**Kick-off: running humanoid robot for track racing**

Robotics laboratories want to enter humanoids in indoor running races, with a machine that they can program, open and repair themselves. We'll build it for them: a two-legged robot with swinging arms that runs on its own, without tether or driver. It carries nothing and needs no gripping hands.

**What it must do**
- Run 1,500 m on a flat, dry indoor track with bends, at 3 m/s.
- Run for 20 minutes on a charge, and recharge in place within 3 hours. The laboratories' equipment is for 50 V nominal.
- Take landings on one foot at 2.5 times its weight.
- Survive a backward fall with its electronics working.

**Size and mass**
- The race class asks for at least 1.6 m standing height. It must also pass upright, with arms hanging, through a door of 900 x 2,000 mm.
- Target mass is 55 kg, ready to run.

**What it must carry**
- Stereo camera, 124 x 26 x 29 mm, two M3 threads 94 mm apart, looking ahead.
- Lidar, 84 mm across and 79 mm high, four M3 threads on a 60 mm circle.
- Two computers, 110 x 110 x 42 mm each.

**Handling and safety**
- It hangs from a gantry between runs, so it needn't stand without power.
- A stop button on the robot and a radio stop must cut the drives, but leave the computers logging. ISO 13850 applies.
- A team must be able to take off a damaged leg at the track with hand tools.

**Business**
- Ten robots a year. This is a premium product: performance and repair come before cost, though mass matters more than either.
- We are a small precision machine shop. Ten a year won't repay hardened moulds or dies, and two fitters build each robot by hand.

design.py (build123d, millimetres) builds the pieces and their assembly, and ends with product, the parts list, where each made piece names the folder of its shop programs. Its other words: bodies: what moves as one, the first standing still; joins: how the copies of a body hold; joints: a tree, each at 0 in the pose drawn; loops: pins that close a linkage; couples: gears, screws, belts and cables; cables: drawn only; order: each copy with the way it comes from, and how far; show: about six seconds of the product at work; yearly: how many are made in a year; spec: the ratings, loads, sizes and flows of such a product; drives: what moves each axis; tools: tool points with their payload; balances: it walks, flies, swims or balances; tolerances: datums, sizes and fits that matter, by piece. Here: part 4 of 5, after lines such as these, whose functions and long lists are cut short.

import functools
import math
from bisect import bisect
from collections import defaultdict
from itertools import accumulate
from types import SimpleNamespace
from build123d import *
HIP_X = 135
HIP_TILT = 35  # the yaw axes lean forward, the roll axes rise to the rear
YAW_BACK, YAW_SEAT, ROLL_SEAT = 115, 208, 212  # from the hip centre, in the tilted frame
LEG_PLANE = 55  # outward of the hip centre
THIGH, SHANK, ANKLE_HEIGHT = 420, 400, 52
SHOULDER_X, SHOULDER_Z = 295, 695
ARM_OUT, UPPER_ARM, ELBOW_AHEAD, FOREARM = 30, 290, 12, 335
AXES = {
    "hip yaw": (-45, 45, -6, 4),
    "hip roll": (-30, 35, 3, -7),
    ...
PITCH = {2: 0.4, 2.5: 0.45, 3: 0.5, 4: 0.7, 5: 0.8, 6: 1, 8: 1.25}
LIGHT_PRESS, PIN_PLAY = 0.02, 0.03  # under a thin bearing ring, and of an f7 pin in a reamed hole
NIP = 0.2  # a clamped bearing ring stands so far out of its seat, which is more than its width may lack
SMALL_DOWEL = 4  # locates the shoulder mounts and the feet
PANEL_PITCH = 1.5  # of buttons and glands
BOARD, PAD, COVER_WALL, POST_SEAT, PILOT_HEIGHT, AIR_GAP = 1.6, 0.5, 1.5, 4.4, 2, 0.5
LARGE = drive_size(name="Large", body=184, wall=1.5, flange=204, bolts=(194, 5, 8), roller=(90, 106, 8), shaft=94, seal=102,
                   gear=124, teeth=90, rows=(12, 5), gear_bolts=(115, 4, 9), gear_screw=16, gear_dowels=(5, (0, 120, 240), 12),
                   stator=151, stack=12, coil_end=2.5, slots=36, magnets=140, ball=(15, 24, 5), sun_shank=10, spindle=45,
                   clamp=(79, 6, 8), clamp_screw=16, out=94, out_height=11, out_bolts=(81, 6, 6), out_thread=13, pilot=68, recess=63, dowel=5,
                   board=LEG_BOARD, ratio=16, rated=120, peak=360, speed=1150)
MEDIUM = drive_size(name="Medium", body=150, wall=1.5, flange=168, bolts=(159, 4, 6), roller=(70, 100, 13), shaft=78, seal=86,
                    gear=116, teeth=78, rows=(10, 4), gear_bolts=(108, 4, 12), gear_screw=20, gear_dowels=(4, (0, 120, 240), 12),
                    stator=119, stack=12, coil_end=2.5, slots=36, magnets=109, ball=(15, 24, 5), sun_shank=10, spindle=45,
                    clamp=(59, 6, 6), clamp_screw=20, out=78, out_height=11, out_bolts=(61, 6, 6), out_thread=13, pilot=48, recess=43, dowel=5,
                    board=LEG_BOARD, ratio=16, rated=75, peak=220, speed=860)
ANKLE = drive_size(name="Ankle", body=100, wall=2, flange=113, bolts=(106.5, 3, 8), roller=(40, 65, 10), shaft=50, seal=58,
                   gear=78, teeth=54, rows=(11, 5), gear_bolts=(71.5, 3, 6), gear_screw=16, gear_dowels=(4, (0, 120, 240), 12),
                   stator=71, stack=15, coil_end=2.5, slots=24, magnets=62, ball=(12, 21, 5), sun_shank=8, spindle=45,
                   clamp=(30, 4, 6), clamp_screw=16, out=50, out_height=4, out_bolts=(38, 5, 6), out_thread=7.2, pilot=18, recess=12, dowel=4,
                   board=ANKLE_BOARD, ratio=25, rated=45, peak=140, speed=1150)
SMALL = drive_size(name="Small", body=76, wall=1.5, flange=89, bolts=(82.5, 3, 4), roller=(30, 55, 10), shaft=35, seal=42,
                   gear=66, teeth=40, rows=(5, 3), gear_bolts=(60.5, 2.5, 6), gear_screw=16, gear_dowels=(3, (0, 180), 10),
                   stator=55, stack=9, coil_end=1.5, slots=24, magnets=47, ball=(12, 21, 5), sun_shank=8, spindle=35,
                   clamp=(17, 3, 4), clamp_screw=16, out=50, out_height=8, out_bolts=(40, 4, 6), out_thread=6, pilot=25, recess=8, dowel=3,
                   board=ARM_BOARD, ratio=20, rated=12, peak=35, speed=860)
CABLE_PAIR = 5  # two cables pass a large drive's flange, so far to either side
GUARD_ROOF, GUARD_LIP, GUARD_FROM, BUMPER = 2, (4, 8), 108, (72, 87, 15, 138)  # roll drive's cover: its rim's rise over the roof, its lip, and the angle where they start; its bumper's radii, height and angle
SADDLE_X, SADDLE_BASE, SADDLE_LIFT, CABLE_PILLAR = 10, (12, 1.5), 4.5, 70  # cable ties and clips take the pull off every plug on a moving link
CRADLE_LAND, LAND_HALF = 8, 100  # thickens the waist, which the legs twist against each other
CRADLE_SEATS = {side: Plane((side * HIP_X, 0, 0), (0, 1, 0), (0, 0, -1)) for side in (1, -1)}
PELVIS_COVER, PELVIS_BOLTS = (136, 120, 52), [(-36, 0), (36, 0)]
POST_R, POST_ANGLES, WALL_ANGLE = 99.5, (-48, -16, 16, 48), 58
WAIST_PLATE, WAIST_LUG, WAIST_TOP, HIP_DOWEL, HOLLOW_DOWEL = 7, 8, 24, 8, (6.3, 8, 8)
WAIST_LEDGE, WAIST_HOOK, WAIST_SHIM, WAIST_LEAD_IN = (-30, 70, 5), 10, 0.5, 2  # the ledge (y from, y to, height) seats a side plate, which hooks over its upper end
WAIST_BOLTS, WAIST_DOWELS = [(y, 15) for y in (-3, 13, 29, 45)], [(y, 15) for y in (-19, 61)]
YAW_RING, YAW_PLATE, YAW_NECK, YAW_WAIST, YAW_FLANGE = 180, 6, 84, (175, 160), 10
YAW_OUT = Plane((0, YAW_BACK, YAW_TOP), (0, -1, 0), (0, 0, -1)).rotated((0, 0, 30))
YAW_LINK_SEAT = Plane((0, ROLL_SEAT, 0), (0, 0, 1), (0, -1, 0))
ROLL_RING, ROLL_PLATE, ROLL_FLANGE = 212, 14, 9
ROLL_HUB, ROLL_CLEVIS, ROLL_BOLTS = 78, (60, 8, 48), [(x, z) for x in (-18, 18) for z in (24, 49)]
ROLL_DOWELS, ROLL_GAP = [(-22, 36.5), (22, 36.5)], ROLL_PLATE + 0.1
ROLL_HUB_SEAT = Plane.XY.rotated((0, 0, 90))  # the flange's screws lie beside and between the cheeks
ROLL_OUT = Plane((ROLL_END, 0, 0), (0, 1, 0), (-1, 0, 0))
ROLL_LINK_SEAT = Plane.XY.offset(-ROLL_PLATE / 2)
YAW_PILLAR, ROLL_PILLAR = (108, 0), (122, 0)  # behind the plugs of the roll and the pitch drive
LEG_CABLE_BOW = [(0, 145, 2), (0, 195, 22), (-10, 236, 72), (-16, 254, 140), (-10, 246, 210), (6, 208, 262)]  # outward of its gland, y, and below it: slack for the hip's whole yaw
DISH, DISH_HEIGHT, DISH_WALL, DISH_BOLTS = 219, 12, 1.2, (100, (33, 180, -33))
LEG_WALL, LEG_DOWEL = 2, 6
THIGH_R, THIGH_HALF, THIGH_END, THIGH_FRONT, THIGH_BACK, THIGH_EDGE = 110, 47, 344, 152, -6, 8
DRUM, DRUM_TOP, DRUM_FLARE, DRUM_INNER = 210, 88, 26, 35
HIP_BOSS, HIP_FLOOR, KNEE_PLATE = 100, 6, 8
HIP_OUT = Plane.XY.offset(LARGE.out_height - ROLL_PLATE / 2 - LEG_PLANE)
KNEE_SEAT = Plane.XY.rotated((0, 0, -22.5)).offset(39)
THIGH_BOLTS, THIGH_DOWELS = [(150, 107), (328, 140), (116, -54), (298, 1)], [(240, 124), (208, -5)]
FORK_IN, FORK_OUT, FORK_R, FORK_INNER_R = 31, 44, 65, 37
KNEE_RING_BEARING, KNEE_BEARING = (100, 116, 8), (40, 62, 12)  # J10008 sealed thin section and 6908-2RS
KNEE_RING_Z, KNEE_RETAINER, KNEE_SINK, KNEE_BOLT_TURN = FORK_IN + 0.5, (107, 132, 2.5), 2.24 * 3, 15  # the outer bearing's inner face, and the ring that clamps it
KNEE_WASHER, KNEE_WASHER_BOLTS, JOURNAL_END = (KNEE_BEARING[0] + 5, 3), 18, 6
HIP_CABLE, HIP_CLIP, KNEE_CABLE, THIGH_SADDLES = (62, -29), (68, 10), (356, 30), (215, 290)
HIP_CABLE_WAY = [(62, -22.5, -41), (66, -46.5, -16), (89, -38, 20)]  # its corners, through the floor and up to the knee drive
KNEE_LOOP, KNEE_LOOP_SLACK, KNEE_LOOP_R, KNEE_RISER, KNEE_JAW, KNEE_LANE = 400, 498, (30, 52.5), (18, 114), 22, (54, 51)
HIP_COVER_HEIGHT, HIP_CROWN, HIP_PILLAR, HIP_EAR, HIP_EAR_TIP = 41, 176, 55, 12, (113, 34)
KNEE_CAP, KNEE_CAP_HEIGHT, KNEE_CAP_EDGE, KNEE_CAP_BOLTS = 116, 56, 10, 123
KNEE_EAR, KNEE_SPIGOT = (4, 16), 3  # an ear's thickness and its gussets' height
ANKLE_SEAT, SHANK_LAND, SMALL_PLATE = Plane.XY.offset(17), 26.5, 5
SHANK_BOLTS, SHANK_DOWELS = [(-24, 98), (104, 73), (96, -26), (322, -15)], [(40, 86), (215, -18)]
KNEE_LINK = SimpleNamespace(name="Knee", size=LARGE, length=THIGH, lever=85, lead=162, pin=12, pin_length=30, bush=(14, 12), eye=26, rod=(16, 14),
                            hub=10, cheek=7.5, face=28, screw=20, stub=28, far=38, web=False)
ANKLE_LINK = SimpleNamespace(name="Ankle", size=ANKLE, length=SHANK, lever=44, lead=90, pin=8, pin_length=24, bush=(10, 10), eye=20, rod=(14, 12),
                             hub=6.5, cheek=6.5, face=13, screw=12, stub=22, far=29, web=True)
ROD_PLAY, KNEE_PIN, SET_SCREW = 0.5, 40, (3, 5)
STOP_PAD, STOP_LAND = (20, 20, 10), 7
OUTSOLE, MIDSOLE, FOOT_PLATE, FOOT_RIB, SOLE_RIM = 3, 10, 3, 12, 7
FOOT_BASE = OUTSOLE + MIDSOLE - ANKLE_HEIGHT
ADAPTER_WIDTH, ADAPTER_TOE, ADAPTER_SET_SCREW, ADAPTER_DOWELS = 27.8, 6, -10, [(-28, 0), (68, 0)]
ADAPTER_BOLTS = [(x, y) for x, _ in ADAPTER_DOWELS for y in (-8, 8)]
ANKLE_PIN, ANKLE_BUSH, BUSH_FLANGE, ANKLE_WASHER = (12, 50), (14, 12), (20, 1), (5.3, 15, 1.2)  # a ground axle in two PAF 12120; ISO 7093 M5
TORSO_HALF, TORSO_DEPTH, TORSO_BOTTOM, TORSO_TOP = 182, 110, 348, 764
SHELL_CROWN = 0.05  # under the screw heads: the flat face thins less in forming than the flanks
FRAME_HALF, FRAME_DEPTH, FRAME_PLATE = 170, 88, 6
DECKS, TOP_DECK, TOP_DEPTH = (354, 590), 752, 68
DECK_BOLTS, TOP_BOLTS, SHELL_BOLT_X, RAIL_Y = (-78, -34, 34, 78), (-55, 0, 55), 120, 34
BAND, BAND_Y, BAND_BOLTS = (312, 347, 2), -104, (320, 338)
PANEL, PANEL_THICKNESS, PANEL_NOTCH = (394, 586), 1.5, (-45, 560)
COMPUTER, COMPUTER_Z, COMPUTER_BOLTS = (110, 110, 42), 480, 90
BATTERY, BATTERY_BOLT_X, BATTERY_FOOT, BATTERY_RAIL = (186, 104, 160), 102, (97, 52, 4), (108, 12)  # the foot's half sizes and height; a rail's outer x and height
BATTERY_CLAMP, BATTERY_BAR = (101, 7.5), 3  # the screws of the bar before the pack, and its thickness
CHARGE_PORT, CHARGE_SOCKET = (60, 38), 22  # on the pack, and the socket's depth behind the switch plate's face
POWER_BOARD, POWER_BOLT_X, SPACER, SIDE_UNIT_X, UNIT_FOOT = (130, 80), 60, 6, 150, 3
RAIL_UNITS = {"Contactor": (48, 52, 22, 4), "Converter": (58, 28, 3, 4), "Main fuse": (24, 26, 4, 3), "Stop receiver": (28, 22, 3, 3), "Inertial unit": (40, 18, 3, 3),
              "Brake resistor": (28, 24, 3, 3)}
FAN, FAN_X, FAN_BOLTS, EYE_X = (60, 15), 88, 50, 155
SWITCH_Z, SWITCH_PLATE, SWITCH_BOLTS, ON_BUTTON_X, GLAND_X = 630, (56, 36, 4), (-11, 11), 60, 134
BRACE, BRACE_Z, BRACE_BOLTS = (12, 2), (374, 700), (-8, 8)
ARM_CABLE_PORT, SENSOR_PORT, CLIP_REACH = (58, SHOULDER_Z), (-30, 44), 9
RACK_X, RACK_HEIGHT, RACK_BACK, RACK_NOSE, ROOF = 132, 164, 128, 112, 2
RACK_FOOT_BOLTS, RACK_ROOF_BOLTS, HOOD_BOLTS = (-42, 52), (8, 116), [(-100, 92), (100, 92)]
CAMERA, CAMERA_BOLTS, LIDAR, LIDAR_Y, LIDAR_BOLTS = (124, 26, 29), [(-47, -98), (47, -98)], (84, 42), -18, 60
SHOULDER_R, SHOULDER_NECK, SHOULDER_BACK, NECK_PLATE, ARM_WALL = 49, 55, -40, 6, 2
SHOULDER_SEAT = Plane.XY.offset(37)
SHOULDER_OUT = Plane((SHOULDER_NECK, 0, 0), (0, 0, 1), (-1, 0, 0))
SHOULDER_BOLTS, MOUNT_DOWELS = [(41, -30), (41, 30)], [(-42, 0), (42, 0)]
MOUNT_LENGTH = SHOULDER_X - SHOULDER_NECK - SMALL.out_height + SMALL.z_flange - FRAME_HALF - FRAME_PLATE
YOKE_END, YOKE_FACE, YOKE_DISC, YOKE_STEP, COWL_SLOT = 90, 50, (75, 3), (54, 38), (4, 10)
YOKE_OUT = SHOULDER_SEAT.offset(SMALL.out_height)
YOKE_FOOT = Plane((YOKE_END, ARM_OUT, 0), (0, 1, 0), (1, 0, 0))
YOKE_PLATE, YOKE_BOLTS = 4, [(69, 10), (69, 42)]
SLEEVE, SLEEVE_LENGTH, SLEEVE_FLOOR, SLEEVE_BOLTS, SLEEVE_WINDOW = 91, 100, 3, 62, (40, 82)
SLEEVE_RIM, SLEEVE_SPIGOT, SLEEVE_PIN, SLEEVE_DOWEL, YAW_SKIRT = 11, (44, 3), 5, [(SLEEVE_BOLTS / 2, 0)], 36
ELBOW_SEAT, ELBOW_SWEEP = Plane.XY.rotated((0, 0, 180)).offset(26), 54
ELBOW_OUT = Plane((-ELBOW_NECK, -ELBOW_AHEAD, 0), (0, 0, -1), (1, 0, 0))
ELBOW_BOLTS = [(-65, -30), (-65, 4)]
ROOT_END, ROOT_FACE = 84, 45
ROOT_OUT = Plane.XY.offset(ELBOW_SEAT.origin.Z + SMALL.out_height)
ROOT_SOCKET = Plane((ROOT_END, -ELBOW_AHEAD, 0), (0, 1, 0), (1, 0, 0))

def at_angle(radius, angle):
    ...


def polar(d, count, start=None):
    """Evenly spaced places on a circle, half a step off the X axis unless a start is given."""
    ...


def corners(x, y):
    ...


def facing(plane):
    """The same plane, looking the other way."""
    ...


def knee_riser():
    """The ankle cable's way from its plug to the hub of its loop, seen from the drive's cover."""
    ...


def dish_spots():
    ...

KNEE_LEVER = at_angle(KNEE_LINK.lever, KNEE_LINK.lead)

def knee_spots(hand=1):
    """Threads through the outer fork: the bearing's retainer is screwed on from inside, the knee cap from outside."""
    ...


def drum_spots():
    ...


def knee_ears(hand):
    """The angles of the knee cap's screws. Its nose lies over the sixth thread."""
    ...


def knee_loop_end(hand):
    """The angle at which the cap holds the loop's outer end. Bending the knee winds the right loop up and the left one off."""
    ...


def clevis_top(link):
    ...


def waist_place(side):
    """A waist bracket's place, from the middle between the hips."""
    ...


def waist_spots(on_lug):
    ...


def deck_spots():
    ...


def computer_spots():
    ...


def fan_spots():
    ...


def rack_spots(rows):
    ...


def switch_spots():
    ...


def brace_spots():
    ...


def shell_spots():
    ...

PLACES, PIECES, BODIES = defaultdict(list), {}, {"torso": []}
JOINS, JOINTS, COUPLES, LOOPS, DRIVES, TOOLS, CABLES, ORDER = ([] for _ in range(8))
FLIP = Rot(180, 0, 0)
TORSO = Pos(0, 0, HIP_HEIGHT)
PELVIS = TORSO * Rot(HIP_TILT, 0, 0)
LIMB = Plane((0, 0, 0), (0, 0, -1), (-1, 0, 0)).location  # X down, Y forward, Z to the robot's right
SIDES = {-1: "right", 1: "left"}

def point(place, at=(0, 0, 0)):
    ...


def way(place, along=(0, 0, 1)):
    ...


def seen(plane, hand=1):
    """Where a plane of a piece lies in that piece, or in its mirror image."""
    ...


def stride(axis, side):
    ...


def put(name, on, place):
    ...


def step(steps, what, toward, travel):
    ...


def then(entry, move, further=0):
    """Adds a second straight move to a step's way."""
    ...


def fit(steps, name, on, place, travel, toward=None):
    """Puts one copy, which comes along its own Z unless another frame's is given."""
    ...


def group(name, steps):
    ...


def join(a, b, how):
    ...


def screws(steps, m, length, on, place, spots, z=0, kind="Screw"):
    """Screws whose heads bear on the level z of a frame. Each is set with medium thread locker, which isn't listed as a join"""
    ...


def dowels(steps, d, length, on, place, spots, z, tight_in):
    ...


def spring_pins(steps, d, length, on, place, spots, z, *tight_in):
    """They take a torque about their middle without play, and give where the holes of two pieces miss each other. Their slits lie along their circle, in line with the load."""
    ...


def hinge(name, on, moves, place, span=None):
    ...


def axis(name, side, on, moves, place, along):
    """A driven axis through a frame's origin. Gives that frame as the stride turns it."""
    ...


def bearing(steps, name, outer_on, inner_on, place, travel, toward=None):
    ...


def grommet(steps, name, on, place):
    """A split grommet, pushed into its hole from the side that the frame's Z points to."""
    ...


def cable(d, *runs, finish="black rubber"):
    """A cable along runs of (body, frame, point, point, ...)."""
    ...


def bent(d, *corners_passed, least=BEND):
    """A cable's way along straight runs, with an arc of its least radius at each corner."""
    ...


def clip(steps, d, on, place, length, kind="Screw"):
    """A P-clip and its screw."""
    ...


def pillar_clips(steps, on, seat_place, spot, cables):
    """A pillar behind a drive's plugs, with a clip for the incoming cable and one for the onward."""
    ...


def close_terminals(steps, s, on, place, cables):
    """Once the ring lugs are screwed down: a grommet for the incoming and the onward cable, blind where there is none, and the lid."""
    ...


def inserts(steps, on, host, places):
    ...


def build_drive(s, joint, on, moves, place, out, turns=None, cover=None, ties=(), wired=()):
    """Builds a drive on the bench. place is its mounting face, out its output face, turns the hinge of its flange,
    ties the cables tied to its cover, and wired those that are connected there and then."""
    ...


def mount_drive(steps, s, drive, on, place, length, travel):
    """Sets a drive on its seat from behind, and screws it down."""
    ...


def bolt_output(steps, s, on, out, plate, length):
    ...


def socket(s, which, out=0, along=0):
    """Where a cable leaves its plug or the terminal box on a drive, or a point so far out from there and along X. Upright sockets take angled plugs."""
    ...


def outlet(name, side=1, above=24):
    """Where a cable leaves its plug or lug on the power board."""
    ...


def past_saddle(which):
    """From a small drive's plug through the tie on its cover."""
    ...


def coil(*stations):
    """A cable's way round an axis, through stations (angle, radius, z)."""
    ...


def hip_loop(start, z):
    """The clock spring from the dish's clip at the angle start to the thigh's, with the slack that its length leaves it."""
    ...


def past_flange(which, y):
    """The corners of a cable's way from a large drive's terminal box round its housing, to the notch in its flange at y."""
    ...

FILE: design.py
def knee_loop(side):
    """The ankle's cable from its plug to the hub, in the shank's frame; and from there, in the thigh's, round the loop and down the lane."""
    hand, (hub, rim), (lane, low), riser = -side, KNEE_LOOP_R, KNEE_LANE, knee_riser()
    plug, level = ANKLE_SEAT.origin.Z - socket(ANKLE, "in")[2], ANKLE_SEAT.origin.Z - ANKLE.z_cover + 2.5
    rise = [((riser @ t).X, (riser @ t).Y, plug + (level - plug) * (2 * t * t if t < 0.5 else 1 - 2 * (1 - t) ** 2)) for t in (k / 6 for k in range(7))]
    start, end = KNEE_RISER[1] - 90 + KNEE_JAW - hand * stride("knee", side), knee_loop_end(hand)
    bulge = 6 * ((KNEE_LOOP / math.radians(end - start) - hub) / (rim - hub) - 0.5)
    loop = [(*at_angle(hub + (rim - hub) * (t + bulge * t * (1 - t)), start + (end - start) * t), level) for t in (k / 24 for k in range(25))]
    high, turn = low + 34, end % 360 + 65
    down = [(end % 360 + 15, rim, level - 1), (end % 360 + 40, lane - 0.5, high + 1.5), (turn, lane, high)]
    if hand > 0:
        down += [(turn + 25, lane, high - 4), (405, lane, low + 3), (430, lane, low), (450, lane, low)]
    else:  # the left lane doubles back to the nose
        down += [(turn + math.degrees(v / lane), lane, low + 17 + u) for u, v in (at_angle(17, angle) for angle in range(30, 181, 30))] + [(270, lane, low)]
    return rise, loop + coil(*down)


def parallelogram(link, side, on, moves, frame, hand, angle):
    """Crank and rod from a link's upper axis to the lever on the next link. Gives the crank's and the rod's body and frame."""
    name = f"{SIDES[side]} {link.name.lower()}"
    crank, rod = f"{name} crank", f"{name} rod"
    rod_place = frame * Pos(*at_angle(link.lever, link.lead + angle))
    hinge(crank, on, crank, frame)
    hinge(rod, crank, rod, rod_place)
    LOOPS.append({"between": [rod, moves], "at": point(rod_place, (link.length, 0, 0)), "axis": way(frame)})
    return crank, frame * Rot(0, 0, link.lead + angle) * seen(facing(Plane.XY.offset(link.face)), hand), rod, rod_place


def pin_clevis(steps, link, on, clevis, mouth, beside):
    """Slips a pin in at the frame mouth, with retaining compound, and locks it by a set screw along the frame beside."""
    pin = fit(steps, f"Pin {link.pin}x{link.pin_length}", on, mouth * Pos(0, 0, -link.pin_length), link.pin_length + 2)
    join(pin, clevis, "glue")
    screws(steps, *SET_SCREW, on, beside, [(0, 0)], (link.pin - PIN_PLAY) / 2 + SET_SCREW[1], "Set screw")


def fit_linkage(steps, link, side, linkage, far_end=None):
    """Pins the rod to its crank on the bench, and only then screws the crank to its drive."""
    (crank, out, rod, place), bench, aside, top = linkage, [], [], clevis_top(link)
    clevis = fit(bench, f"{link.name} crank {SIDES[side]}", crank, out, 45)
    bar = fit(aside, f"{link.name} rod", rod, place, 20)
    for x in (0, link.length):
        join(fit(aside, f"{link.name} rod bush", rod, place * Pos(x, 0, -link.bush[1] / 2), 20), bar, "press")
    step(bench, group(f"{rod} with bushes", aside), out * Rot(90 * side, 0, 0), link.eye + 1)
    then(bench[-1], Vector(way(out)) * 90)
    pin_clevis(bench, link, crank, clevis, out * Pos(link.lever, 0, top), out * Pos(link.lever, 0, top - link.cheek / 2) * Rot(0, 90, 0))
    if far_end:
        far_end(bench)
    step(steps, group(f"{crank} and rod", bench), out, 100)
    bolt_output(steps, link.size, crank, out, link.hub, link.screw)


def crank_bearing(steps, link, side, on, half, inward):
    rings = bearing(steps, "Crank bearing", on, f"{SIDES[side]} {link.name.lower()} crank", inward * Pos(0, 0, link.far) * FLIP, 50)
    join(rings[0], half, "glue")


def build_foot(side, foot, place):
    steps = []
    plate = fit(steps, "Foot plate", foot, place * Pos(0, 0, FOOT_BASE), 20)
    midsole = fit(steps, "Midsole", foot, place * Pos(0, 0, FOOT_BASE - MIDSOLE), 20, place * FLIP)
    outsole = fit(steps, "Outsole", foot, place * Pos(0, 0, -ANKLE_HEIGHT), 20, place * FLIP)
    dowels(steps, SMALL_DOWEL, 12, foot, place, ADAPTER_DOWELS, FOOT_BASE + FOOT_RIB - 6, plate)
    join(midsole, plate, "glue")
    join(outsole, midsole, "glue")
    return group(f"{SIDES[side]} sole", steps)


def build_shank(side, shank, foot, frame, ankle):
    """The shank round its ankle drive, crank and rod, with the foot."""
    steps, lr, hand = [], SIDES[side], -side
    inward, outward = frame * seen(facing(Plane.XY), hand), frame * seen(Plane.XY, hand)
    across = lambda spots: [(x, -hand * y) for x, y in spots]
    linkage = parallelogram(ANKLE_LINK, side, shank, foot, frame, hand, stride("ankle", side))
    seat_place, sole = frame * seen(facing(ANKLE_SEAT), hand), ankle * Plane((0, 0, 0), (0, 1, 0), (-1, 0, 0)).location
    drive = build_drive(ANKLE, f"{lr} ankle", shank, linkage[0], seat_place, linkage[1], linkage[0])

    def pin_adapter(bench):
        aside, lever = [], sole * Pos(ANKLE_LINK.lever, 0, 0)
        adapter = fit(aside, "Ankle adapter", foot, sole, 20)
        for facing_out in (ankle, ankle * FLIP):
            join(fit(aside, "Ankle bush", foot, facing_out * Pos(0, 0, ADAPTER_WIDTH / 2 + BUSH_FLANGE[1] - ANKLE_BUSH[1]), 15), adapter, "press")
        step(bench, group(f"{lr} ankle adapter", aside), sole * FLIP, 60)
        pin_clevis(bench, ANKLE_LINK, foot, adapter, lever * Plane.XZ.offset(ADAPTER_WIDTH / 2).location, lever * Pos(0, ADAPTER_SET_SCREW, 0))

    outer = fit(steps, f"Shank outer {lr}", shank, frame, 50)
    step(steps, drive, inward, 100)
    screws(steps, ANKLE.bolts[1], 10, shank, seat_place, polar(ANKLE.bolts[0], ANKLE.bolts[2]))
    journal = f"Ankle rear housing-{len(PLACES['Ankle rear housing'])}"
    fit_linkage(steps, ANKLE_LINK, side, linkage, pin_adapter)
    dowels(steps, LEG_DOWEL, 14, shank, inward, across(SHANK_DOWELS), -8, outer)
    join(fit(steps, "Shin strip", shank, frame, 40, inward), outer, "glue")

    def close(later):
        """The rest, once the knee rod lies over the lever."""
        aside = []
        join(fit(later, f"Pin {KNEE_LINK.pin}x{KNEE_PIN}", shank, frame * Pos(*KNEE_LEVER, -KNEE_PIN / 2), KNEE_PIN, inward), outer, "glue")
        crank_bearing(aside, ANKLE_LINK, side, shank, fit(aside, f"Shank inner {lr}", shank, frame, 50), inward)
        step(later, group(f"{lr} inner shank", aside), inward, 60)
        screws(later, 4, 20, shank, inward, across(SHANK_BOLTS), 12)  # tightened once the ankle pin has brought both cheeks in line
        join(fit(later, "Ankle pin", shank, outward * Pos(SHANK, 0, 0), 60), outer, "glue")
        for end in (outward * Pos(SHANK, 0, ANKLE_PIN[1] / 2), inward * Pos(SHANK, 0, ANKLE_PIN[1] / 2)):
            fit(later, "Ankle washer", shank, end, 10)
            screws(later, 5, 10, shank, end, [(0, 0)], ANKLE_WASHER[2], "Button screw")
        step(later, build_foot(side, foot, sole), sole * FLIP, 30)
        screws(later, 5, 14, foot, sole, ADAPTER_BOLTS, FOOT_BASE + FOOT_RIB + ADAPTER_TOE)

    return group(f"{lr} outer shank", steps), close, outward, journal


def build_thigh(side, thigh, frame):
    """The outer thigh half with the knee drive and everything below the knee."""
    steps, lr, hand = [], SIDES[side], -side
    shank, foot = f"{lr} shank", f"{lr} foot"
    inward, outward = frame * seen(facing(Plane.XY), hand), frame * seen(Plane.XY, hand)
    knee = axis("knee", side, thigh, shank, frame * Pos(THIGH, 0, 0), (0, 0, -1))
    ankle = axis("ankle", side, shank, foot, knee * Pos(SHANK, 0, 0), (0, 0, 1))
    linkage = parallelogram(KNEE_LINK, side, thigh, shank, frame, hand, -stride("knee", side))
    seat_place = frame * seen(facing(KNEE_SEAT), hand)
    drive = build_drive(LARGE, f"{lr} knee", thigh, linkage[0], seat_place, linkage[1], linkage[0])
    lower_leg, close_shank, shank_face, journal = build_shank(side, shank, foot, knee, ankle)
    outer = fit(steps, f"Thigh outer {lr}", thigh, frame, 100)
    grommet(steps, "Knee", thigh, frame * seen(Plane((*KNEE_CABLE, FORK_OUT)), hand))
    step(steps, drive, outward, 80)
    flange = KNEE_SEAT.origin.Z - LARGE.z_flange
    screws(steps, 5, 12, thigh, outward, [(0, hand * LARGE.bolts[0] / 2)], flange)
    step(steps, [put("Hip cover pillar", thigh, outward * Pos(x, y, flange)) for x, y in polar(LARGE.bolts[0], 4)], outward, 60)
    for x in THIGH_SADDLES:
        join(fit(steps, "Cable saddle 5", thigh, inward * Pos(x, -hand * KNEE_CABLE[1], LEG_WALL - THIGH_HALF), 50), outer, "glue")
    pad = frame * Pos(THIGH_END - STOP_PAD[0], THIGH_BACK + STOP_LAND, hand * 16 + STOP_PAD[1] / 2) * Rot(-90, 0, 0)
    join(fit(steps, "Knee stop pad", thigh, pad, 40, inward), outer, "glue")
    hub, retainer = outward * Pos(THIGH, 0, 0), inward * Pos(THIGH, 0, -KNEE_RING_Z) * Rot(0, 0, -(1 + hand) * KNEE_BOLT_TURN)
    rings = bearing(steps, "Outer knee bearing", thigh, shank, hub * Pos(0, 0, KNEE_RING_Z), 20, inward)
    fit(steps, "Knee bearing retainer", thigh, retainer, 20)
    screws(steps, 3, 8, thigh, retainer, knee_spots(), KNEE_RETAINER[2], "Countersunk screw")
    step(steps, lower_leg, inward, 100)
    join(rings[0], outer, "glue")  # retaining compound
    join(rings[1], journal, "press")  # against a sleeve that backs the inner ring from outside
    fit_linkage(steps, KNEE_LINK, side, linkage)
    close_shank(steps)
    dowels(steps, LEG_DOWEL, 14, thigh, inward, [(x, -hand * y) for x, y in THIGH_DOWELS], -8, outer)
    fit(steps, f"Knee cap {lr}", thigh, hub * Pos(0, 0, FORK_OUT), 60)
    screws(steps, 3, 10, thigh, hub, [at_angle(KNEE_CAP_BOLTS / 2, angle) for angle in knee_ears(hand)], FORK_OUT + KNEE_EAR[0])
    (x, y), tied, (lane, low), (rise, loop) = KNEE_CABLE, THIGH_HALF - LEG_WALL - SADDLE_LIFT, KNEE_LANE, knee_loop(side)
    plug, r = socket(LARGE, "ankle"), LARGE.bolts[0] / 2
    round_drive = [point(seat_place, at) for at in (plug, socket(LARGE, "ankle", along=5), (r - 1, plug[1] - 16, plug[2] - 5), (r, CABLE_PAIR, -13), (r, CABLE_PAIR, 24))]
    inside = [(160, 0, 20), (198, y, tied), (x - 52, y, tied), (x - 30, y, 34.4), (x - 4.5, y - 1, 34.4), (x + 4.5, y + 1, low), (THIGH + at_angle(lane + 1.2, 102)[0], lane, low), (THIGH, lane, low)]
    cable(5, (thigh, Location(), *bent(5, *round_drive, *[point(frame, (a, b, hand * c)) for a, b, c in inside])), (thigh, hub, *loop[-2::-1]), (shank, shank_face, *rise[::-1]))

    def close(later):
        """The rest, once both halves are together and the hip's cable is drawn through to the knee drive."""
        screws(later, 5, 55, thigh, outward, [(u, hand * v) for u, v in drum_spots()], flange)
        close_terminals(later, LARGE, thigh, seat_place, (8, 0))
        fit(later, "Hip cover", thigh, outward * Pos(0, 0, DRUM_TOP), 40)
        screws(later, 5, 20, thigh, outward, polar(LARGE.bolts[0], 4), flange + HIP_PILLAR + HIP_EAR)

    return group(f"{lr} outer leg", steps), close, seat_place


def build_leg(side):
    """Builds a leg on the cradle, joint by joint."""
    steps, lr, hand = ORDER, SIDES[side], -side
    yaw, roll, thigh = (f"{lr} {link}" for link in ("yaw link", "roll link", "thigh"))
    yaw_frame = axis("hip yaw", side, "torso", yaw, PELVIS * Pos(side * HIP_X, YAW_BACK, 0), (0, 0, side)) * Pos(0, -YAW_BACK, 0)
    rolled = axis("hip roll", side, yaw, roll, yaw_frame, (0, -side, 0))
    roll_frame = rolled * Plane((0, 0, 0), (0, 1, 0), (side, 0, 0)).location
    frame = axis("hip pitch", side, roll, thigh, rolled * Rot(-HIP_TILT, 0, 0), (-1, 0, 0)) * Pos(side * LEG_PLANE, 0, 0) * LIMB
    yaw_seat, yaw_out = PELVIS * Pos(0, YAW_BACK, YAW_SEAT) * seen(CRADLE_SEATS[side]), yaw_frame * seen(YAW_OUT)
    roll_seat, roll_out = yaw_frame * seen(YAW_LINK_SEAT), roll_frame * seen(ROLL_OUT)
    roll_flange = roll_out * seen(ROLL_HUB_SEAT)
    pitch_seat, pitch_out = roll_frame * seen(ROLL_LINK_SEAT), frame * seen(HIP_OUT, hand)
    inward, outward = frame * seen(facing(Plane.XY), hand), frame * seen(Plane.XY, hand)
    mount_drive(steps, MEDIUM, build_drive(MEDIUM, f"{lr} hip yaw", "torso", yaw, yaw_seat, yaw_out), "torso", yaw_seat, 10, 100)
    close_terminals(steps, MEDIUM, "torso", yaw_seat, (6, 0)[::hand])
    fit(steps, "Hip yaw link", yaw, yaw_frame, 100, yaw_out)
    bolt_output(steps, MEDIUM, yaw, yaw_out, YAW_FLANGE, 20)
    mount_drive(steps, MEDIUM, build_drive(MEDIUM, f"{lr} hip roll", yaw, roll, roll_seat, roll_flange, cover="Roll drive cover"), yaw, roll_seat, 10, 30)
    join(fit(steps, "Roll drive bumper", yaw, roll_seat * FLIP * Pos(0, 0, GUARD_ROOF - MEDIUM.z_cover), 20), f"Roll drive cover-{len(PLACES['Roll drive cover'])}", "glue")
    pillar_clips(steps, yaw, roll_seat, YAW_PILLAR, (10, 8))
    hub = fit(steps, "Hip roll hub", roll, roll_out, 150)
    bolt_output(steps, MEDIUM, roll, roll_flange, ROLL_FLANGE, 20)
    aside = []
    fit(aside, "Hip roll link", roll, roll_frame, 20)
    pillar_clips(aside, roll, pitch_seat, ROLL_PILLAR, (8,))
    step(steps, group(f"{roll} with pillar", aside), roll_out, 150)
    dowels(steps, HIP_DOWEL, 30, roll, roll_out * Plane.XZ.location, ROLL_DOWELS, -15, hub)
    screws(steps, 6, 30, roll, roll_out * Plane.XZ.location, ROLL_BOLTS, ROLL_GAP / 2 + ROLL_CLEVIS[1])
    mount_drive(steps, LARGE, build_drive(LARGE, f"{lr} hip pitch", roll, thigh, pitch_seat, pitch_out, wired=(8, 8)), roll, pitch_seat, 16, 24)
    ahead = Vector(way(rolled * Rot(-HIP_TILT, 0, 0), (0, -1, 0))) * 400
    then(steps[-2], ahead)
    then(steps[-1], ahead, 80)
    close_terminals(steps, MEDIUM, yaw, roll_seat, (10, 8))
    dish, clip_angle = roll_frame * Pos(0, 0, ROLL_PLATE / 2), side * DISH_BOLTS[1][0]
    fit(steps, "Hip cable dish", roll, dish, 30)
    screws(steps, 3, 8, roll, dish, dish_spots()[::side][1:], DISH_WALL, "Button screw")
    clip(steps, 8, roll, dish * Rot(0, 0, clip_angle) * Pos(DISH_BOLTS[0], 0, DISH_WALL), 8, "Button screw")
    aside = []
    inner = fit(aside, f"Thigh inner {lr}", thigh, frame, 100)
    grommet(aside, "Hip", thigh, frame * seen(Plane((*HIP_CABLE, -FORK_IN)), hand))
    clip(aside, 8, thigh, inward * Rot(0, 0, 180 - hand * HIP_CLIP[1]) * Pos(CLIP_REACH - HIP_CLIP[0], 0, DRUM_INNER), 8, "Button screw")
    crank_bearing(aside, KNEE_LINK, side, thigh, inner, inward)
    step(steps, group(f"{lr} inner thigh", aside), outward, 100)
    bolt_output(steps, LARGE, thigh, pitch_out, HIP_FLOOR, 16)
    outer_leg, close_thigh, knee_drive = build_thigh(side, thigh, frame)
    rings = bearing(steps, "Inner knee bearing", thigh, f"{lr} shank", inward * Pos(THIGH, 0, FORK_IN), 50, outward)
    join(rings[0], inner, "glue")  # the shank's journal slides into the inner ring, so that the outer leg comes off by its screws
    step(steps, outer_leg, outward, 120)
    screws(steps, 4, 20, thigh, inward, [(x, -hand * y) for x, y in THIGH_BOLTS], 12)
    then(steps[-1], Vector(way(frame, (1, 0, 0))) * 500, 45)
    close_thigh(steps)
    journal = frame * Pos(THIGH, 0, 0) * Rot(0, 0, -stride("knee", side)) * seen(facing(Plane.XY).offset(FORK_IN + KNEE_BEARING[2]), hand)
    fit(steps, "Knee washer", f"{lr} shank", journal, 10)
    screws(steps, 4, 8, f"{lr} shank", journal, polar(KNEE_WASHER_BOLTS, 3), KNEE_WASHER[1], "Button screw")
    x, z = side * GLAND_X, SWITCH_Z
    bow = [(x + side * out, y, z - drop) for out, y, drop in LEG_CABLE_BOW]
    cable(10, ("torso", TORSO, outlet("leg", side), (side * 60, 36, z + 22), (side * 112, 44, z + 14), (x, 74, z), (x, 84, z), (x, 120, z), *bow),
          (yaw, roll_seat, *[socket(MEDIUM, "in", out, along) for out, along in ((40, 112), (12, 90), (1, 65), (-1.4, 42), (-1.4, 30), (0, 0), (0, -8))]))
    x, z = side * (SIDE_UNIT_X - CLIP_REACH), DECKS[0] + FRAME_PLATE + 4.2
    cable(6, ("torso", TORSO, outlet("hip yaw", side), (side * 18, 48, DECKS[1] + 22), (side * 26, 60, DECKS[1] - 10), (side * 44, 68, DECKS[1] - 60), (side * 128, 72, z + 40), (x, RAIL_Y + 14, z), (x, RAIL_Y + 6, z), (x, RAIL_Y - 6, z), (x, RAIL_Y - 17, z - 4)),
          ("torso", yaw_seat, *[socket(MEDIUM, "in" if side < 0 else "on", 0, along) for along in (10, 0, -8)]))
    round_ring = [(-12 - side * 4, 287, 135), (-12 - side * 28, 274, 162), (-8 - side * 70, 254, 160), (-5 - side * 110, 236, 121), (-2 - side * 126, 226, 62), (-side * 110, 195, 14 - side * 5)]
    cable(8, (yaw, roll_seat, *[socket(MEDIUM, "on", -0.2, along) for along in (-8, 0, 30, 42)]), (yaw, yaw_frame, *round_ring),
          (roll, pitch_seat, *[socket(LARGE, "in", out, along) for out, along in ((6, 84), (-0.4, 58), (-0.4, 46), (0, 0), (0, -8))]))
    level = LEG_PLANE + ROLL_PLATE / 2 - DRUM_INNER - DISH_HEIGHT / 2
    start = 630 - HIP_TILT - abs(clip_angle) - stride("hip pitch", side)
    to_dish = bent(8, *past_flange("on", -side * CABLE_PAIR), (97, side * 2, level), (*at_angle(91, clip_angle - side * 6), level))
    loop = hip_loop(start, -hand * (DRUM_INNER + DISH_HEIGHT / 2))
    through = [point(frame, at) for at in (loop[-1], *((x, y, hand * z) for x, y, z in HIP_CABLE_WAY))]
    cable(8, (roll, pitch_seat, *to_dish), (thigh, frame, *loop[:-1]),
          (thigh, Location(), *bent(8, *through, *[point(knee_drive, at) for at in past_flange("in", -CABLE_PAIR)[::-1]])))

def build_arm(side):
    """Gives the whole arm with its shoulder mount, and the mount's frame."""
    steps, lr = [], SIDES[side]
    shoulder, upper, elbow, forearm = (f"{lr} {link}" for link in ("shoulder", "upper arm", "elbow housing", "forearm"))
    pitched = axis("shoulder pitch", side, "torso", shoulder, TORSO * Pos(side * SHOULDER_X, 0, SHOULDER_Z), (-1, 0, 0))
    rolled = axis("shoulder roll", side, shoulder, upper, pitched, (0, -side, 0))
    elbow_frame = axis("arm yaw", side, upper, elbow, rolled * Pos(side * ARM_OUT, 0, -UPPER_ARM), (0, 0, side)) * Pos(0, -ELBOW_AHEAD, 0) * LIMB
    root_frame = axis("elbow", side, elbow, forearm, elbow_frame, (0, 0, 1))
    bracket = pitched * Plane((0, 0, 0), (-side, 0, 0), (0, -1, 0)).location
    yoke = rolled * Plane((0, 0, 0), (0, 0, -1), (0, -side, 0)).location
    mount = TORSO * Plane((side * (FRAME_HALF + FRAME_PLATE), 0, SHOULDER_Z), (0, 1, 0), (side, 0, 0)).location
    sleeve = yoke * seen(YOKE_FOOT, side)
    seats = [mount * Pos(0, 0, MOUNT_LENGTH - SMALL.z_flange), bracket * seen(SHOULDER_SEAT), sleeve * Pos(0, 0, SLEEVE_LENGTH - SMALL.z_flange) * Rot(0, 0, -90 * side), elbow_frame * seen(ELBOW_SEAT, -side)]
    outs = [bracket * seen(SHOULDER_OUT), yoke * seen(YOKE_OUT, side), elbow_frame * seen(ELBOW_OUT, -side), root_frame * seen(ROOT_OUT, -side)]
    links, ring = ["torso", shoulder, upper, elbow, forearm], polar(SMALL.bolts[0], 4)
    wires = (5, 5, 4, 4)  # into each drive
    drives = [build_drive(SMALL, f"{lr} {name}", links[k], links[k + 1], seats[k], outs[k], cover="Small long cover" if name == "arm yaw" else None, ties=wires[k:k + 2])
              for k, name in enumerate(list(AXES)[5:])]
    dowels(steps, SMALL_DOWEL, 12, "torso", mount * FLIP, MOUNT_DOWELS, -6, fit(steps, "Shoulder mount", "torso", mount, 60))
    step(steps, drives[0], mount, 60)
    screws(steps, 3, 12, "torso", seats[0], ring)
    fit(steps, "Shoulder bracket", shoulder, bracket, 20, outs[0])
    bolt_output(steps, SMALL, shoulder, outs[0], NECK_PLATE, 12)
    mount_drive(steps, SMALL, drives[1], shoulder, seats[1], 10, 95)
    fit(steps, "Shoulder cover", shoulder, bracket, 85, bracket * FLIP)
    screws(steps, 3, 10, shoulder, seats[1] * FLIP, SHOULDER_BOLTS, 5)
    dowels(steps, SLEEVE_PIN, 8, upper, sleeve, SLEEVE_DOWEL, SLEEVE_FLOOR - 8, fit(steps, f"Arm yoke {lr}", upper, yoke, 100, outs[1]))
    bolt_output(steps, SMALL, upper, outs[1], YOKE_PLATE, 10)
    fit(steps, "Arm sleeve", upper, sleeve, 20)
    screws(steps, 4, 8, upper, sleeve, polar(SLEEVE_BOLTS, 4), SLEEVE_FLOOR)
    step(steps, drives[2], sleeve, 100)
    screws(steps, 3, 12, upper, seats[2], ring)
    fit(steps, f"Arm cowl {lr}", upper, yoke, 100, outs[1] * FLIP)
    screws(steps, 3, 10, upper, yoke * seen(facing(Plane.XY.offset(YOKE_STEP[1])), side), [(x, -side * y) for x, y in YOKE_BOLTS], 5)
    fit(steps, f"Elbow bracket {lr}", elbow, elbow_frame, 20, outs[2])
    bolt_output(steps, SMALL, elbow, outs[2], NECK_PLATE, 12)
    mount_drive(steps, SMALL, drives[3], elbow, seats[3], 10, 90)
    fit(steps, f"Elbow cover {lr}", elbow, elbow_frame, 80, outs[3] * FLIP)
    screws(steps, 3, 10, elbow, seats[3] * FLIP, [(-x, -side * y) for x, y in ELBOW_BOLTS], 5)
    root = fit(steps, f"Forearm root {lr}", forearm, root_frame, 90, outs[3])
    bolt_output(steps, SMALL, forearm, outs[3], NECK_PLATE, 12)
    fit(steps, "Elbow cap", forearm, outs[3] * Pos(0, 0, NECK_PLATE), 15)
    screws(steps, 2.5, 10, forearm, outs[3], polar(SMALL.out_bolts[0], 3), NECK_PLATE + 5)
    wrist = root_frame * seen(ROOT_SOCKET)
    tube = fit(steps, "Forearm tube", forearm, wrist, 30)
    ball = fit(steps, "Hand ball", forearm, wrist * Pos(0, 0, FOREARM - ROOT_END), 30)
    join(tube, root, "glue")
    join(ball, tube, "glue")
    TOOLS.append({"on": ball, "at": point(wrist, (0, 0, FOREARM - ROOT_END)), "payload_kg": 0})  # a ball grips nothing
    y, z = ARM_CABLE_PORT
    cable(wires[0], ("torso", TORSO, outlet("arm", side), (side * 48, -24, DECKS[1] + 85)),
          ("torso", seats[0], socket(SMALL, "in", 40, -40), socket(SMALL, "in", 14, -35), *past_saddle("in")[::-1]))
    cable(wires[1], ("torso", seats[0], *past_saddle("on"), socket(SMALL, "on", 16, -34), socket(SMALL, "on", 32, -18)),
          ("torso", TORSO, (side * 146, y - 10, z), (side * 166, y, z), (side * 184, y, z), (side * 212, 70, z - 24), (side * 245, 90, z - 44)),
          (shoulder, bracket, (12, 0, -80), (-6.5, -3.5, -55), (-8.5, -6.5, -37.5)), (shoulder, seats[1], *past_saddle("in")[::-1]))
    cable(wires[2], (shoulder, seats[1], *past_saddle("on")), (shoulder, bracket, (-7, 7, -37.5)),
          (upper, yoke, *[(a, b, side * c) for a, b, c in ((20, 10, -46), (46, 22, -44.5), (64, 26, -34), (84, ARM_OUT, -14), (100, ARM_OUT, -10))]),
          (upper, seats[2], socket(SMALL, "in", 16, -33), *past_saddle("in")[::-1]))
    z, across = SMALL.z_cover, -10 - side * 26
    cable(wires[3], (upper, seats[2], *past_saddle("on"), *coil((170, 20, z - 11), (230, 28, z - 12), (310, 28, z - 12), (350, 35, z - 2), (356, 44, z + 5)),
                     *coil((side * 20, SLEEVE / 2 + 4, -34), (-side * 35, SLEEVE / 2 + 4, 4))),
          (elbow, elbow_frame, *[(a, b, -side * c) for a, b, c in ((-68, -54, -33), (-55, -56, -21.5), (-51.5, -45, -18.5), (-48, -30, -28))]),
          (elbow, seats[3], *[(x, y, z - SADDLE_LIFT) for x, y in ((24, across), (0, across), (-12, across / 2 - 5))], *past_saddle("in")[2::-1]))
    return group(f"{lr} arm", steps), mount


def build_rack():
    """The top deck with fans, lifting eyes and the sensor rack."""
    steps, deck = [], TORSO * Pos(0, 0, TOP_DECK)
    top, under = deck * Pos(0, 0, FRAME_PLATE), deck * Rot(0, 180, 0)
    roof = top * Pos(0, 0, RACK_HEIGHT)
    fit(steps, "Top deck", "torso", deck, 20)
    for side in SIDES:
        fit(steps, "Fan", "torso", top * Pos(side * FAN_X, 0, -2), 20, under)
        fit(steps, "Lifting eye", "torso", top * Pos(side * EYE_X, 0, 0), 20)
        fit(steps, "Nut M8", "torso", under * Pos(side * -EYE_X, 0, 0), 20)
        fit(steps, f"Rack cheek {SIDES[side]}", "torso", top * Plane.YZ.offset(side * (RACK_X + FRAME_PLATE / 2)).location, 50, top)
    screws(steps, 3, 20, "torso", top, fan_spots())
    step(steps, [put("Nut M3", "torso", top * Pos(x, y, -2 - FAN[1]) * FLIP) for x, y in fan_spots()], under, 10)
    grommet(steps, "Sensor", "torso", top * Pos(*SENSOR_PORT))
    screws(steps, 3, 12, "torso", under, rack_spots(RACK_FOOT_BOLTS))
    fit(steps, "Lidar", "torso", top * Pos(0, LIDAR_Y, 0), 170)
    screws(steps, 3, 8, "torso", under * Pos(0, LIDAR_Y, 0), polar(LIDAR_BOLTS, 4), 2 - FRAME_PLATE)
    aside = []
    fit(aside, "Rack roof", "torso", roof, 20)
    fit(aside, "Depth camera", "torso", roof * Pos(0, CAMERA_BOLTS[0][1], 0), 20, under)
    screws(aside, 3, 8, "torso", roof, CAMERA_BOLTS, ROOF, kind="Button screw")
    hood_steps = []
    hood = fit(hood_steps, "Rack hood", "torso", roof, 20)
    inserts(hood_steps, "torso", hood, [roof * Pos(x, y, 0) for x, y in HOOD_BOLTS])
    step(aside, group("rack hood", hood_steps), under, 40)
    screws(aside, 3, 8, "torso", roof, HOOD_BOLTS, ROOF, kind="Button screw")
    step(steps, group("rack roof", aside), top * Rot(-90, 0, 0), 250)
    screws(steps, 3, 8, "torso", roof, rack_spots(RACK_ROOF_BOLTS), ROOF, kind="Button screw")
    return group("sensor rack", steps)


def fit_brace(steps, place):
    fit(steps, "Torso brace", "torso", place * Pos(0, 0, FRAME_DEPTH), 30)
    screws(steps, 3, 8, "torso", place, brace_spots(), FRAME_DEPTH + BRACE[1])


def battery_clamp(side):
    """On the front of the pack, before a rail's end, or for side 0 midway between them."""
    return TORSO * Pos(side * BATTERY_CLAMP[0], -BATTERY_FOOT[1], DECKS[0] + FRAME_PLATE + BATTERY_CLAMP[1]) * Plane.XZ.location


def build_torso():
    steps, decks = [], []
    for name, z in zip(("floor", "shelf"), DECKS):
        aside, top = [], TORSO * Pos(0, 0, z + FRAME_PLATE)
        fit(aside, "Deck", "torso", TORSO * Pos(0, 0, z), 20)
        if name == "floor":
            for d, x, y in ((6, -SIDE_UNIT_X, RAIL_Y), (6, SIDE_UNIT_X, RAIL_Y), (3, SIDE_UNIT_X, -RAIL_Y)):
                clip(aside, d, "torso", top * Pos(x, y, 0) * Rot(0, 0, 180 * (x < 0)), 8)
            for side, lr in SIDES.items():
                inserts(aside, "torso", fit(aside, f"Battery rail {lr}", "torso", top, 20), [battery_clamp(side) * Pos(0, 0, -NIP)])
            screws(aside, 4, 12, "torso", top, corners(BATTERY_BOLT_X, RAIL_Y), BATTERY_FOOT[2] + 2)
        else:
            step(aside, [put("Board spacer", "torso", top * Pos(x, y, 0)) for x, y in corners(POWER_BOLT_X, RAIL_Y)], top, 10)
            fit(aside, "Power board", "torso", top * Pos(0, 0, SPACER), 20)
            screws(aside, 3, 12, "torso", top, corners(POWER_BOLT_X, RAIL_Y), SPACER + BOARD)
            units = {"Contactor": top * Pos(BATTERY_BOLT_X, 0, 0), "Converter": top * Pos(-BATTERY_BOLT_X, 0, 0), "Main fuse": top * Pos(SIDE_UNIT_X, 0, 0),
                     "Stop receiver": top * Pos(-SIDE_UNIT_X, 0, 0), "Brake resistor": TORSO * Pos(0, 0, z) * FLIP}
            for unit, place in units.items():
                fit(aside, unit, "torso", place, 60)
                screws(aside, RAIL_UNITS[unit][-1], 8, "torso", place, [(0, -RAIL_Y), (0, RAIL_Y)], UNIT_FOOT)
        decks.append(group(name, aside))
    sides, outwards = [], [TORSO * Plane((side * FRAME_HALF, 0, 0), (0, side, 0), (side, 0, 0)).location for side in SIDES]
    for side, outward in zip(SIDES, outwards):
        aside = []
        fit(aside, "Side plate", "torso", TORSO * Plane.YZ.offset(side * (FRAME_HALF + FRAME_PLATE / 2) - FRAME_PLATE / 2).location, 20)
        grommet(aside, "Shoulder", "torso", outward * Pos(side * ARM_CABLE_PORT[0], ARM_CABLE_PORT[1], FRAME_PLATE))
        arm, mount = build_arm(side)
        step(aside, arm, mount, 20)
        screws(aside, 3, 12, "torso", mount * FLIP, polar(SMALL.bolts[0], 4), FRAME_PLATE)
        fit(aside, "Computer", "torso", outward * Pos(0, COMPUTER_Z, 0) * FLIP, 20)
        fit(aside, "Side panel", "torso", TORSO * Plane.YZ.offset(side * (FRAME_HALF + FRAME_PLATE + PANEL_THICKNESS / 2) - PANEL_THICKNESS / 2).location, 20, outward)
        screws(aside, 3, 14, "torso", outward, computer_spots(), FRAME_PLATE + PANEL_THICKNESS, kind="Button screw")
        sides.append(group(f"{SIDES[side]} side", aside))
    step(steps, sides[0], outwards[0], 50)
    for k, part in enumerate([*decks, build_rack()]):
        step(steps, part, outwards[1], 60)
        screws(steps, 3, 12, "torso", outwards[0], deck_spots()[len(DECK_BOLTS) * k:len(DECK_BOLTS) * (k + 1)], FRAME_PLATE)
    step(steps, sides[1], outwards[1], 50)
    screws(steps, 3, 12, "torso", outwards[1], deck_spots(), FRAME_PLATE)
    front, back = TORSO * Plane.XZ.location, TORSO * Rot(0, 0, 180) * Plane.XZ.location
    fit(steps, "Waist band", "torso", front * Pos(0, 0, -BAND_Y), 20)
    screws(steps, 3, 8, "torso", front, [(side * (FRAME_HALF + FRAME_PLATE / 2), z) for side in SIDES for z in BAND_BOLTS], BAND[2] - BAND_Y)
    fit_brace(steps, back)
    aside, face = [], back * Pos(0, SWITCH_Z, FRAME_DEPTH + BRACE[1])
    fit(aside, "Switch plate", "torso", face * Pos(0, -SWITCH_Z, 0), 20)
    for name, nut, x in (("Stop button", "Button nut", 0), ("On button", "Button nut", ON_BUTTON_X), ("Charge socket", "Button nut", -ON_BUTTON_X),
                         ("Cable gland", "Gland nut", -GLAND_X), ("Cable gland", "Gland nut", GLAND_X)):
        fit(aside, name, "torso", face * Pos(x, 0, SWITCH_PLATE[2]), 45)
        fit(aside, nut, "torso", face * Pos(x, 0, 0) * FLIP, 45)
    step(steps, group("switch plate", aside), back, 50)
    screws(steps, 3, 12, "torso", back, switch_spots(), FRAME_DEPTH + BRACE[1] + SWITCH_PLATE[2])
    return group("upper body", steps), outwards, front, back


def close_torso(front, back):
    """The battery slides into its rails last, from the front, behind the front brace and the chest shell. It is charged where it is."""
    floor = TORSO * Pos(0, 0, DECKS[0] + FRAME_PLATE)
    fit(ORDER, "Battery", "torso", floor, 170, front)
    fit(ORDER, "Battery bar", "torso", battery_clamp(0), 10)
    for side in SIDES:
        screws(ORDER, 3, 10, "torso", battery_clamp(side), [(0, 0)], BATTERY_BAR)
    fit_brace(ORDER, front)
    for name, place in (("Chest shell", front), ("Back shell", back)):
        fit(ORDER, name, "torso", place, 60)
        screws(ORDER, 3, 8, "torso", place, shell_spots(), TORSO_DEPTH + SHELL_CROWN, kind="Button screw")


def wire_torso():
    shelf, pack, roof = DECKS[1] + FRAME_PLATE, DECKS[0] + FRAME_PLATE + BATTERY[2] + 10, TOP_DECK + FRAME_PLATE + RACK_HEIGHT
    inside = lambda d, *spots, finish="black rubber": cable(d, ("torso", TORSO, *spots), finish=finish)
    inside(7, (72, 0, pack), (80, -30, pack + 30), (125, -60, shelf - 10), (140, -52, shelf + 18), (150, -26, shelf + 18), finish="red rubber")  # pack to fuse
    inside(7, *bent(7, (153, 10, shelf + 26), (153, 10, shelf + 76), (108, 10, shelf + 76), (108, 10, shelf + 52)), finish="red rubber")  # fuse to contactor
    inside(7, *bent(7, (99, -10, shelf + 52), (99, -10, shelf + 76), outlet("plus", above=FRAME_PLATE + 76), outlet("plus")), finish="red rubber")  # contactor to power board
    inside(7, (58, 0, pack), (60, -30, pack + 30), (66, -60, shelf - 6), (67, -40, shelf + 34), (67, -6, shelf + 34), outlet("minus"))  # pack's minus
    inside(3, (150, 26, shelf + 16), (110, 46, shelf + 12), (-30, 46, shelf + 12), (4 - ON_BUTTON_X, 50, SWITCH_Z - 6), (4 - ON_BUTTON_X, 62, SWITCH_Z), finish="red rubber")  # 5 A fuse to the on button
    inside(3, (-4 - ON_BUTTON_X, 62, SWITCH_Z), (-6 - ON_BUTTON_X, 50, SWITCH_Z - 6), (-80, 40, shelf + 14), (-82, 26, shelf + 10), finish="red rubber")  # on button to converter
    inside(3, (-102, -26, shelf + 16), (-70, -48, shelf + 24), (-10, -40, shelf + 44), (38, 2, shelf + 54), outlet("minus"))  # converter's minus
    inside(5, *[(side * x, y, COMPUTER_Z - 30) for side in SIDES for x, y in ((146, 55), (134, 76), (90, 82))[::-side]])  # Ethernet
    inside(5, outlet("computer", above=20), (12, -56, shelf + 18), (40, -66, shelf - 24), (140, -72, COMPUTER_Z + 56), (150, -55, COMPUTER_Z + 30))  # four CAN pairs
    for side in SIDES:
        inside(4, (-102 + side * 10, 26, shelf + 14), (-102 + side * 16, 56, shelf + 2), (-102 + side * 30, 46, shelf - 30), (side * 140, 70, COMPUTER_Z + 50), (side * 150, 55, COMPUTER_Z + 30))  # 12 V
        for y, colour in ((0, "black"), (-4, "red")):  # fan
            inside(1.5, (-102 + side * 10, y, shelf + 28), (side * 50, 8 + y, TOP_DECK - 40), (side * (FAN_X - 30), 20 + y, TOP_DECK - 10), finish=f"{colour} rubber")
    inside(5, *bent(5, (ON_BUTTON_X, FRAME_DEPTH + BRACE[1] + SWITCH_PLATE[2] - CHARGE_SOCKET, SWITCH_Z), (ON_BUTTON_X, 55, SWITCH_Z), (ON_BUTTON_X + 6, 48, shelf - 14),
                    (*CHARGE_PORT, pack + 18), (*CHARGE_PORT, pack)))  # charge socket to the pack's charge port
    inside(2, (-108, 12, shelf + 28), (-106, 30, shelf + 38), (-72, 51, shelf + 2), (-40, 46, shelf - 16), (-8, 36, shelf - 22), (-6, 26, shelf - 22))  # stop loop: converter, the brake resistor's thermostat,
    inside(2, (6, 26, shelf - 22), (2, 42, shelf - 22), (-70, 58, shelf - 16), (-132, 52, shelf + 4), (-146, 28, shelf + 34), (-146, 12, shelf + 22))  # receiver, button, contactor's coil
    inside(2, (-150, 20, shelf + 22), (-90, 22, SWITCH_Z + 30), (-8, 38, SWITCH_Z + 12), (-5, 52, SWITCH_Z))
    inside(2, (5, 52, SWITCH_Z), (8, 38, SWITCH_Z + 12), (70, 22, SWITCH_Z + 34), (96, 16, shelf + 52))
    inside(2, (88, 16, shelf + 52), (74, 16, shelf + 58), (60, 12, shelf + 36), outlet("minus"))  # coil's minus, which the converter shares
    inside(2, (96, -20, shelf + 52), (80, -22, shelf + 60), (52, -28, shelf + 44), outlet("run", above=20))  # the coil's plus to the power board's run line
    inside(5, outlet("brake"), (-56, -12, shelf + 46), (-48, -50, shelf + 42), (-30, -60, shelf - 8), (-6, -46, shelf - 18), (0, -26, shelf - 18))  # brake resistor
    down = [(SENSOR_PORT[0] + 3, SENSOR_PORT[1], z) for z in (TOP_DECK + 8, TOP_DECK - 14)] + [(-22, 66, shelf + 50), (-60, 70, shelf - 8), (-90, 72, shelf - 44), (-140, 74, COMPUTER_Z + 20), (-150, 55, COMPUTER_Z)]
    inside(5, (-12, 22, TOP_DECK + 28), (-24, 39, TOP_DECK + 24), *down)  # lidar
    inside(5, (-CAMERA[0] / 2, -98, roof - 15), (-86, -92, roof - 30), (-84, -50, roof - 100), (-40, 40, TOP_DECK + 34), *[(x - 6, y, z) for x, y, z in down])  # camera


def build_robot():
    cradle = PELVIS * Pos(0, YAW_BACK, YAW_SEAT)
    land, brackets = cradle * Pos(0, 0, CRADLE_LAND), []
    base = fit(ORDER, "Cradle", "torso", cradle, 100)
    for side in SIDES:
        build_leg(side)
        top, posts = TORSO * waist_place(side), [at_angle(side * POST_R, a) for a in POST_ANGLES]
        for x, y in posts[::3]:
            join(fit(ORDER, "Hollow dowel", "torso", top * Pos(x, y, -HOLLOW_DOWEL[2] / 2), 10), base, "press")
        brackets.append(fit(ORDER, f"Waist bracket {SIDES[side]}", "torso", top, 20))
        screws(ORDER, 5, 20, "torso", top, posts, WAIST_PLATE)
    fit(ORDER, "Inertial unit", "torso", land, 80)
    screws(ORDER, 3, 8, "torso", land, [(0, -RAIL_Y), (0, RAIL_Y)], UNIT_FOOT)
    fit(ORDER, "Pelvis cover", "torso", land, 80)
    screws(ORDER, 3, 10, "torso", land, PELVIS_BOLTS, 4)
    upper_body, outwards, front, back = build_torso()
    step(ORDER, upper_body, TORSO, 90)
    for side, outward, bracket in zip(SIDES, outwards, brackets):
        top = TORSO * waist_place(side)
        fit(ORDER, "Waist shim", "torso", top * Plane.YZ.offset(side * (FRAME_HALF + FRAME_PLATE + WAIST_SHIM / 2 - HIP_X) - WAIST_SHIM / 2).location, 170, top * Rot(90, 0, 0))
        spring_pins(ORDER, HIP_DOWEL, 14, "torso", outward, [(side * y, z) for y, z in waist_spots(WAIST_DOWELS)], 0, bracket, f"Side plate-{1 + (side > 0)}")
        screws(ORDER, 5, 14, "torso", outward, [(side * y, z) for y, z in waist_spots(WAIST_BOLTS)], FRAME_PLATE + WAIST_SHIM + WAIST_LUG)
    close_torso(front, back)
    x, z = SIDE_UNIT_X - CLIP_REACH, DECKS[0] + FRAME_PLATE + 2.7
    cable(3, ("torso", land, (0, 0, 18), (0, 0, 45), (0, 0, PELVIS_COVER[2] + 8)),
          ("torso", TORSO, (30, -50, DECKS[0] - 24), (100, 0, DECKS[0] - 6), (x - 6, -6, z), (x, 8 - RAIL_Y, z), (x, -5 - RAIL_Y, z), (x, -12 - RAIL_Y, z), (x, -72, z + 30), (146, -72, COMPUTER_Z - 45), (150, -55, COMPUTER_Z - 30)))  # inertial unit
    wire_torso()


build_robot()


def copies(name, shape):
    return [place * shape for place in PLACES[name]]


# ---- Pieces: what each is made of, or bought as
SILVER, BLACK, SILVER_PAINT, BLACK_PLASTIC = "aluminium", "black anodised", "#c9cbcc paint", "black plastic"


def made(names, finish=SILVER, material="aluminium 7075-T6"):
    for name in names:
        PIECES[name] = {"folder": name.lower().replace(" ", "_"), "material": material, "finish": finish}


def pairs(*names):
    return [f"{name} {lr}" for name in names for lr in SIDES.values()]


def bought(name, sold_as, grams, finish="steel", material="steel", **more):
    PIECES[name] = {"bought": sold_as, "grams": grams, "finish": finish, "material": material, **more}


def threads(m, spots, z0, z1, male=False):
    return [{"male": male, "d": m, "pitch": PITCH.get(m, PANEL_PITCH), "from": [x, y, z0], "to": [x, y, z1]} for x, y in spots]


def bought_bearing(name, sold_as, grams):
    bought(f"{name} outer ring", sold_as, round(2 * grams / 3, 1))
    bought(f"{name} inner ring", sold_as, round(grams / 3, 1))


made(["Cradle", "Hip yaw link", "Hip roll hub", "Hip roll link", "Knee rod", "Foot plate", "Shoulder bracket", "Arm sleeve", "Forearm tube", "Torso brace", "Knee bearing retainer"])
made(pairs("Waist bracket", "Thigh outer", "Thigh inner", "Shank outer", "Shank inner", "Knee crank", "Ankle crank", "Arm yoke", "Elbow bracket", "Forearm root"))
made(["Side plate", "Deck", "Waist band", "Knee washer", "Battery bar"], material="aluminium 6061-T6")
made(["Top deck", *pairs("Rack cheek"), "Rack roof"], BLACK, "aluminium 6061-T6")
made(["Waist shim"], "stainless steel", "stainless steel 304")
made(["Ankle rod", "Ankle adapter", "Shoulder mount", "Switch plate"], BLACK)
made(["Pelvis cover", "Hand ball", "Hip cover", "Hip cable dish", "Shin strip", "Elbow cap", "Rack hood", "Small long cover", "Roll drive cover", "Terminal lid",
      *pairs("Knee cap", "Battery rail")], BLACK_PLASTIC, "PA12")
made(["Shoulder cover", *pairs("Arm cowl", "Elbow cover")], SILVER_PAINT, "PA12")
made(["Chest shell", "Back shell", "Side panel"], BLACK_PLASTIC, "ABS")
made(["Midsole"], "black rubber", "foam")
made(["Outsole", "Knee stop pad", "Roll drive bumper"], "black rubber", "rubber NR")
made(["Leg thermal pad", "Ankle thermal pad", "Arm thermal pad"], "grey rubber", "silicone")
made(["Leg driver board", "Ankle driver board", "Arm driver board", "Power board"], "green plastic", "FR4")
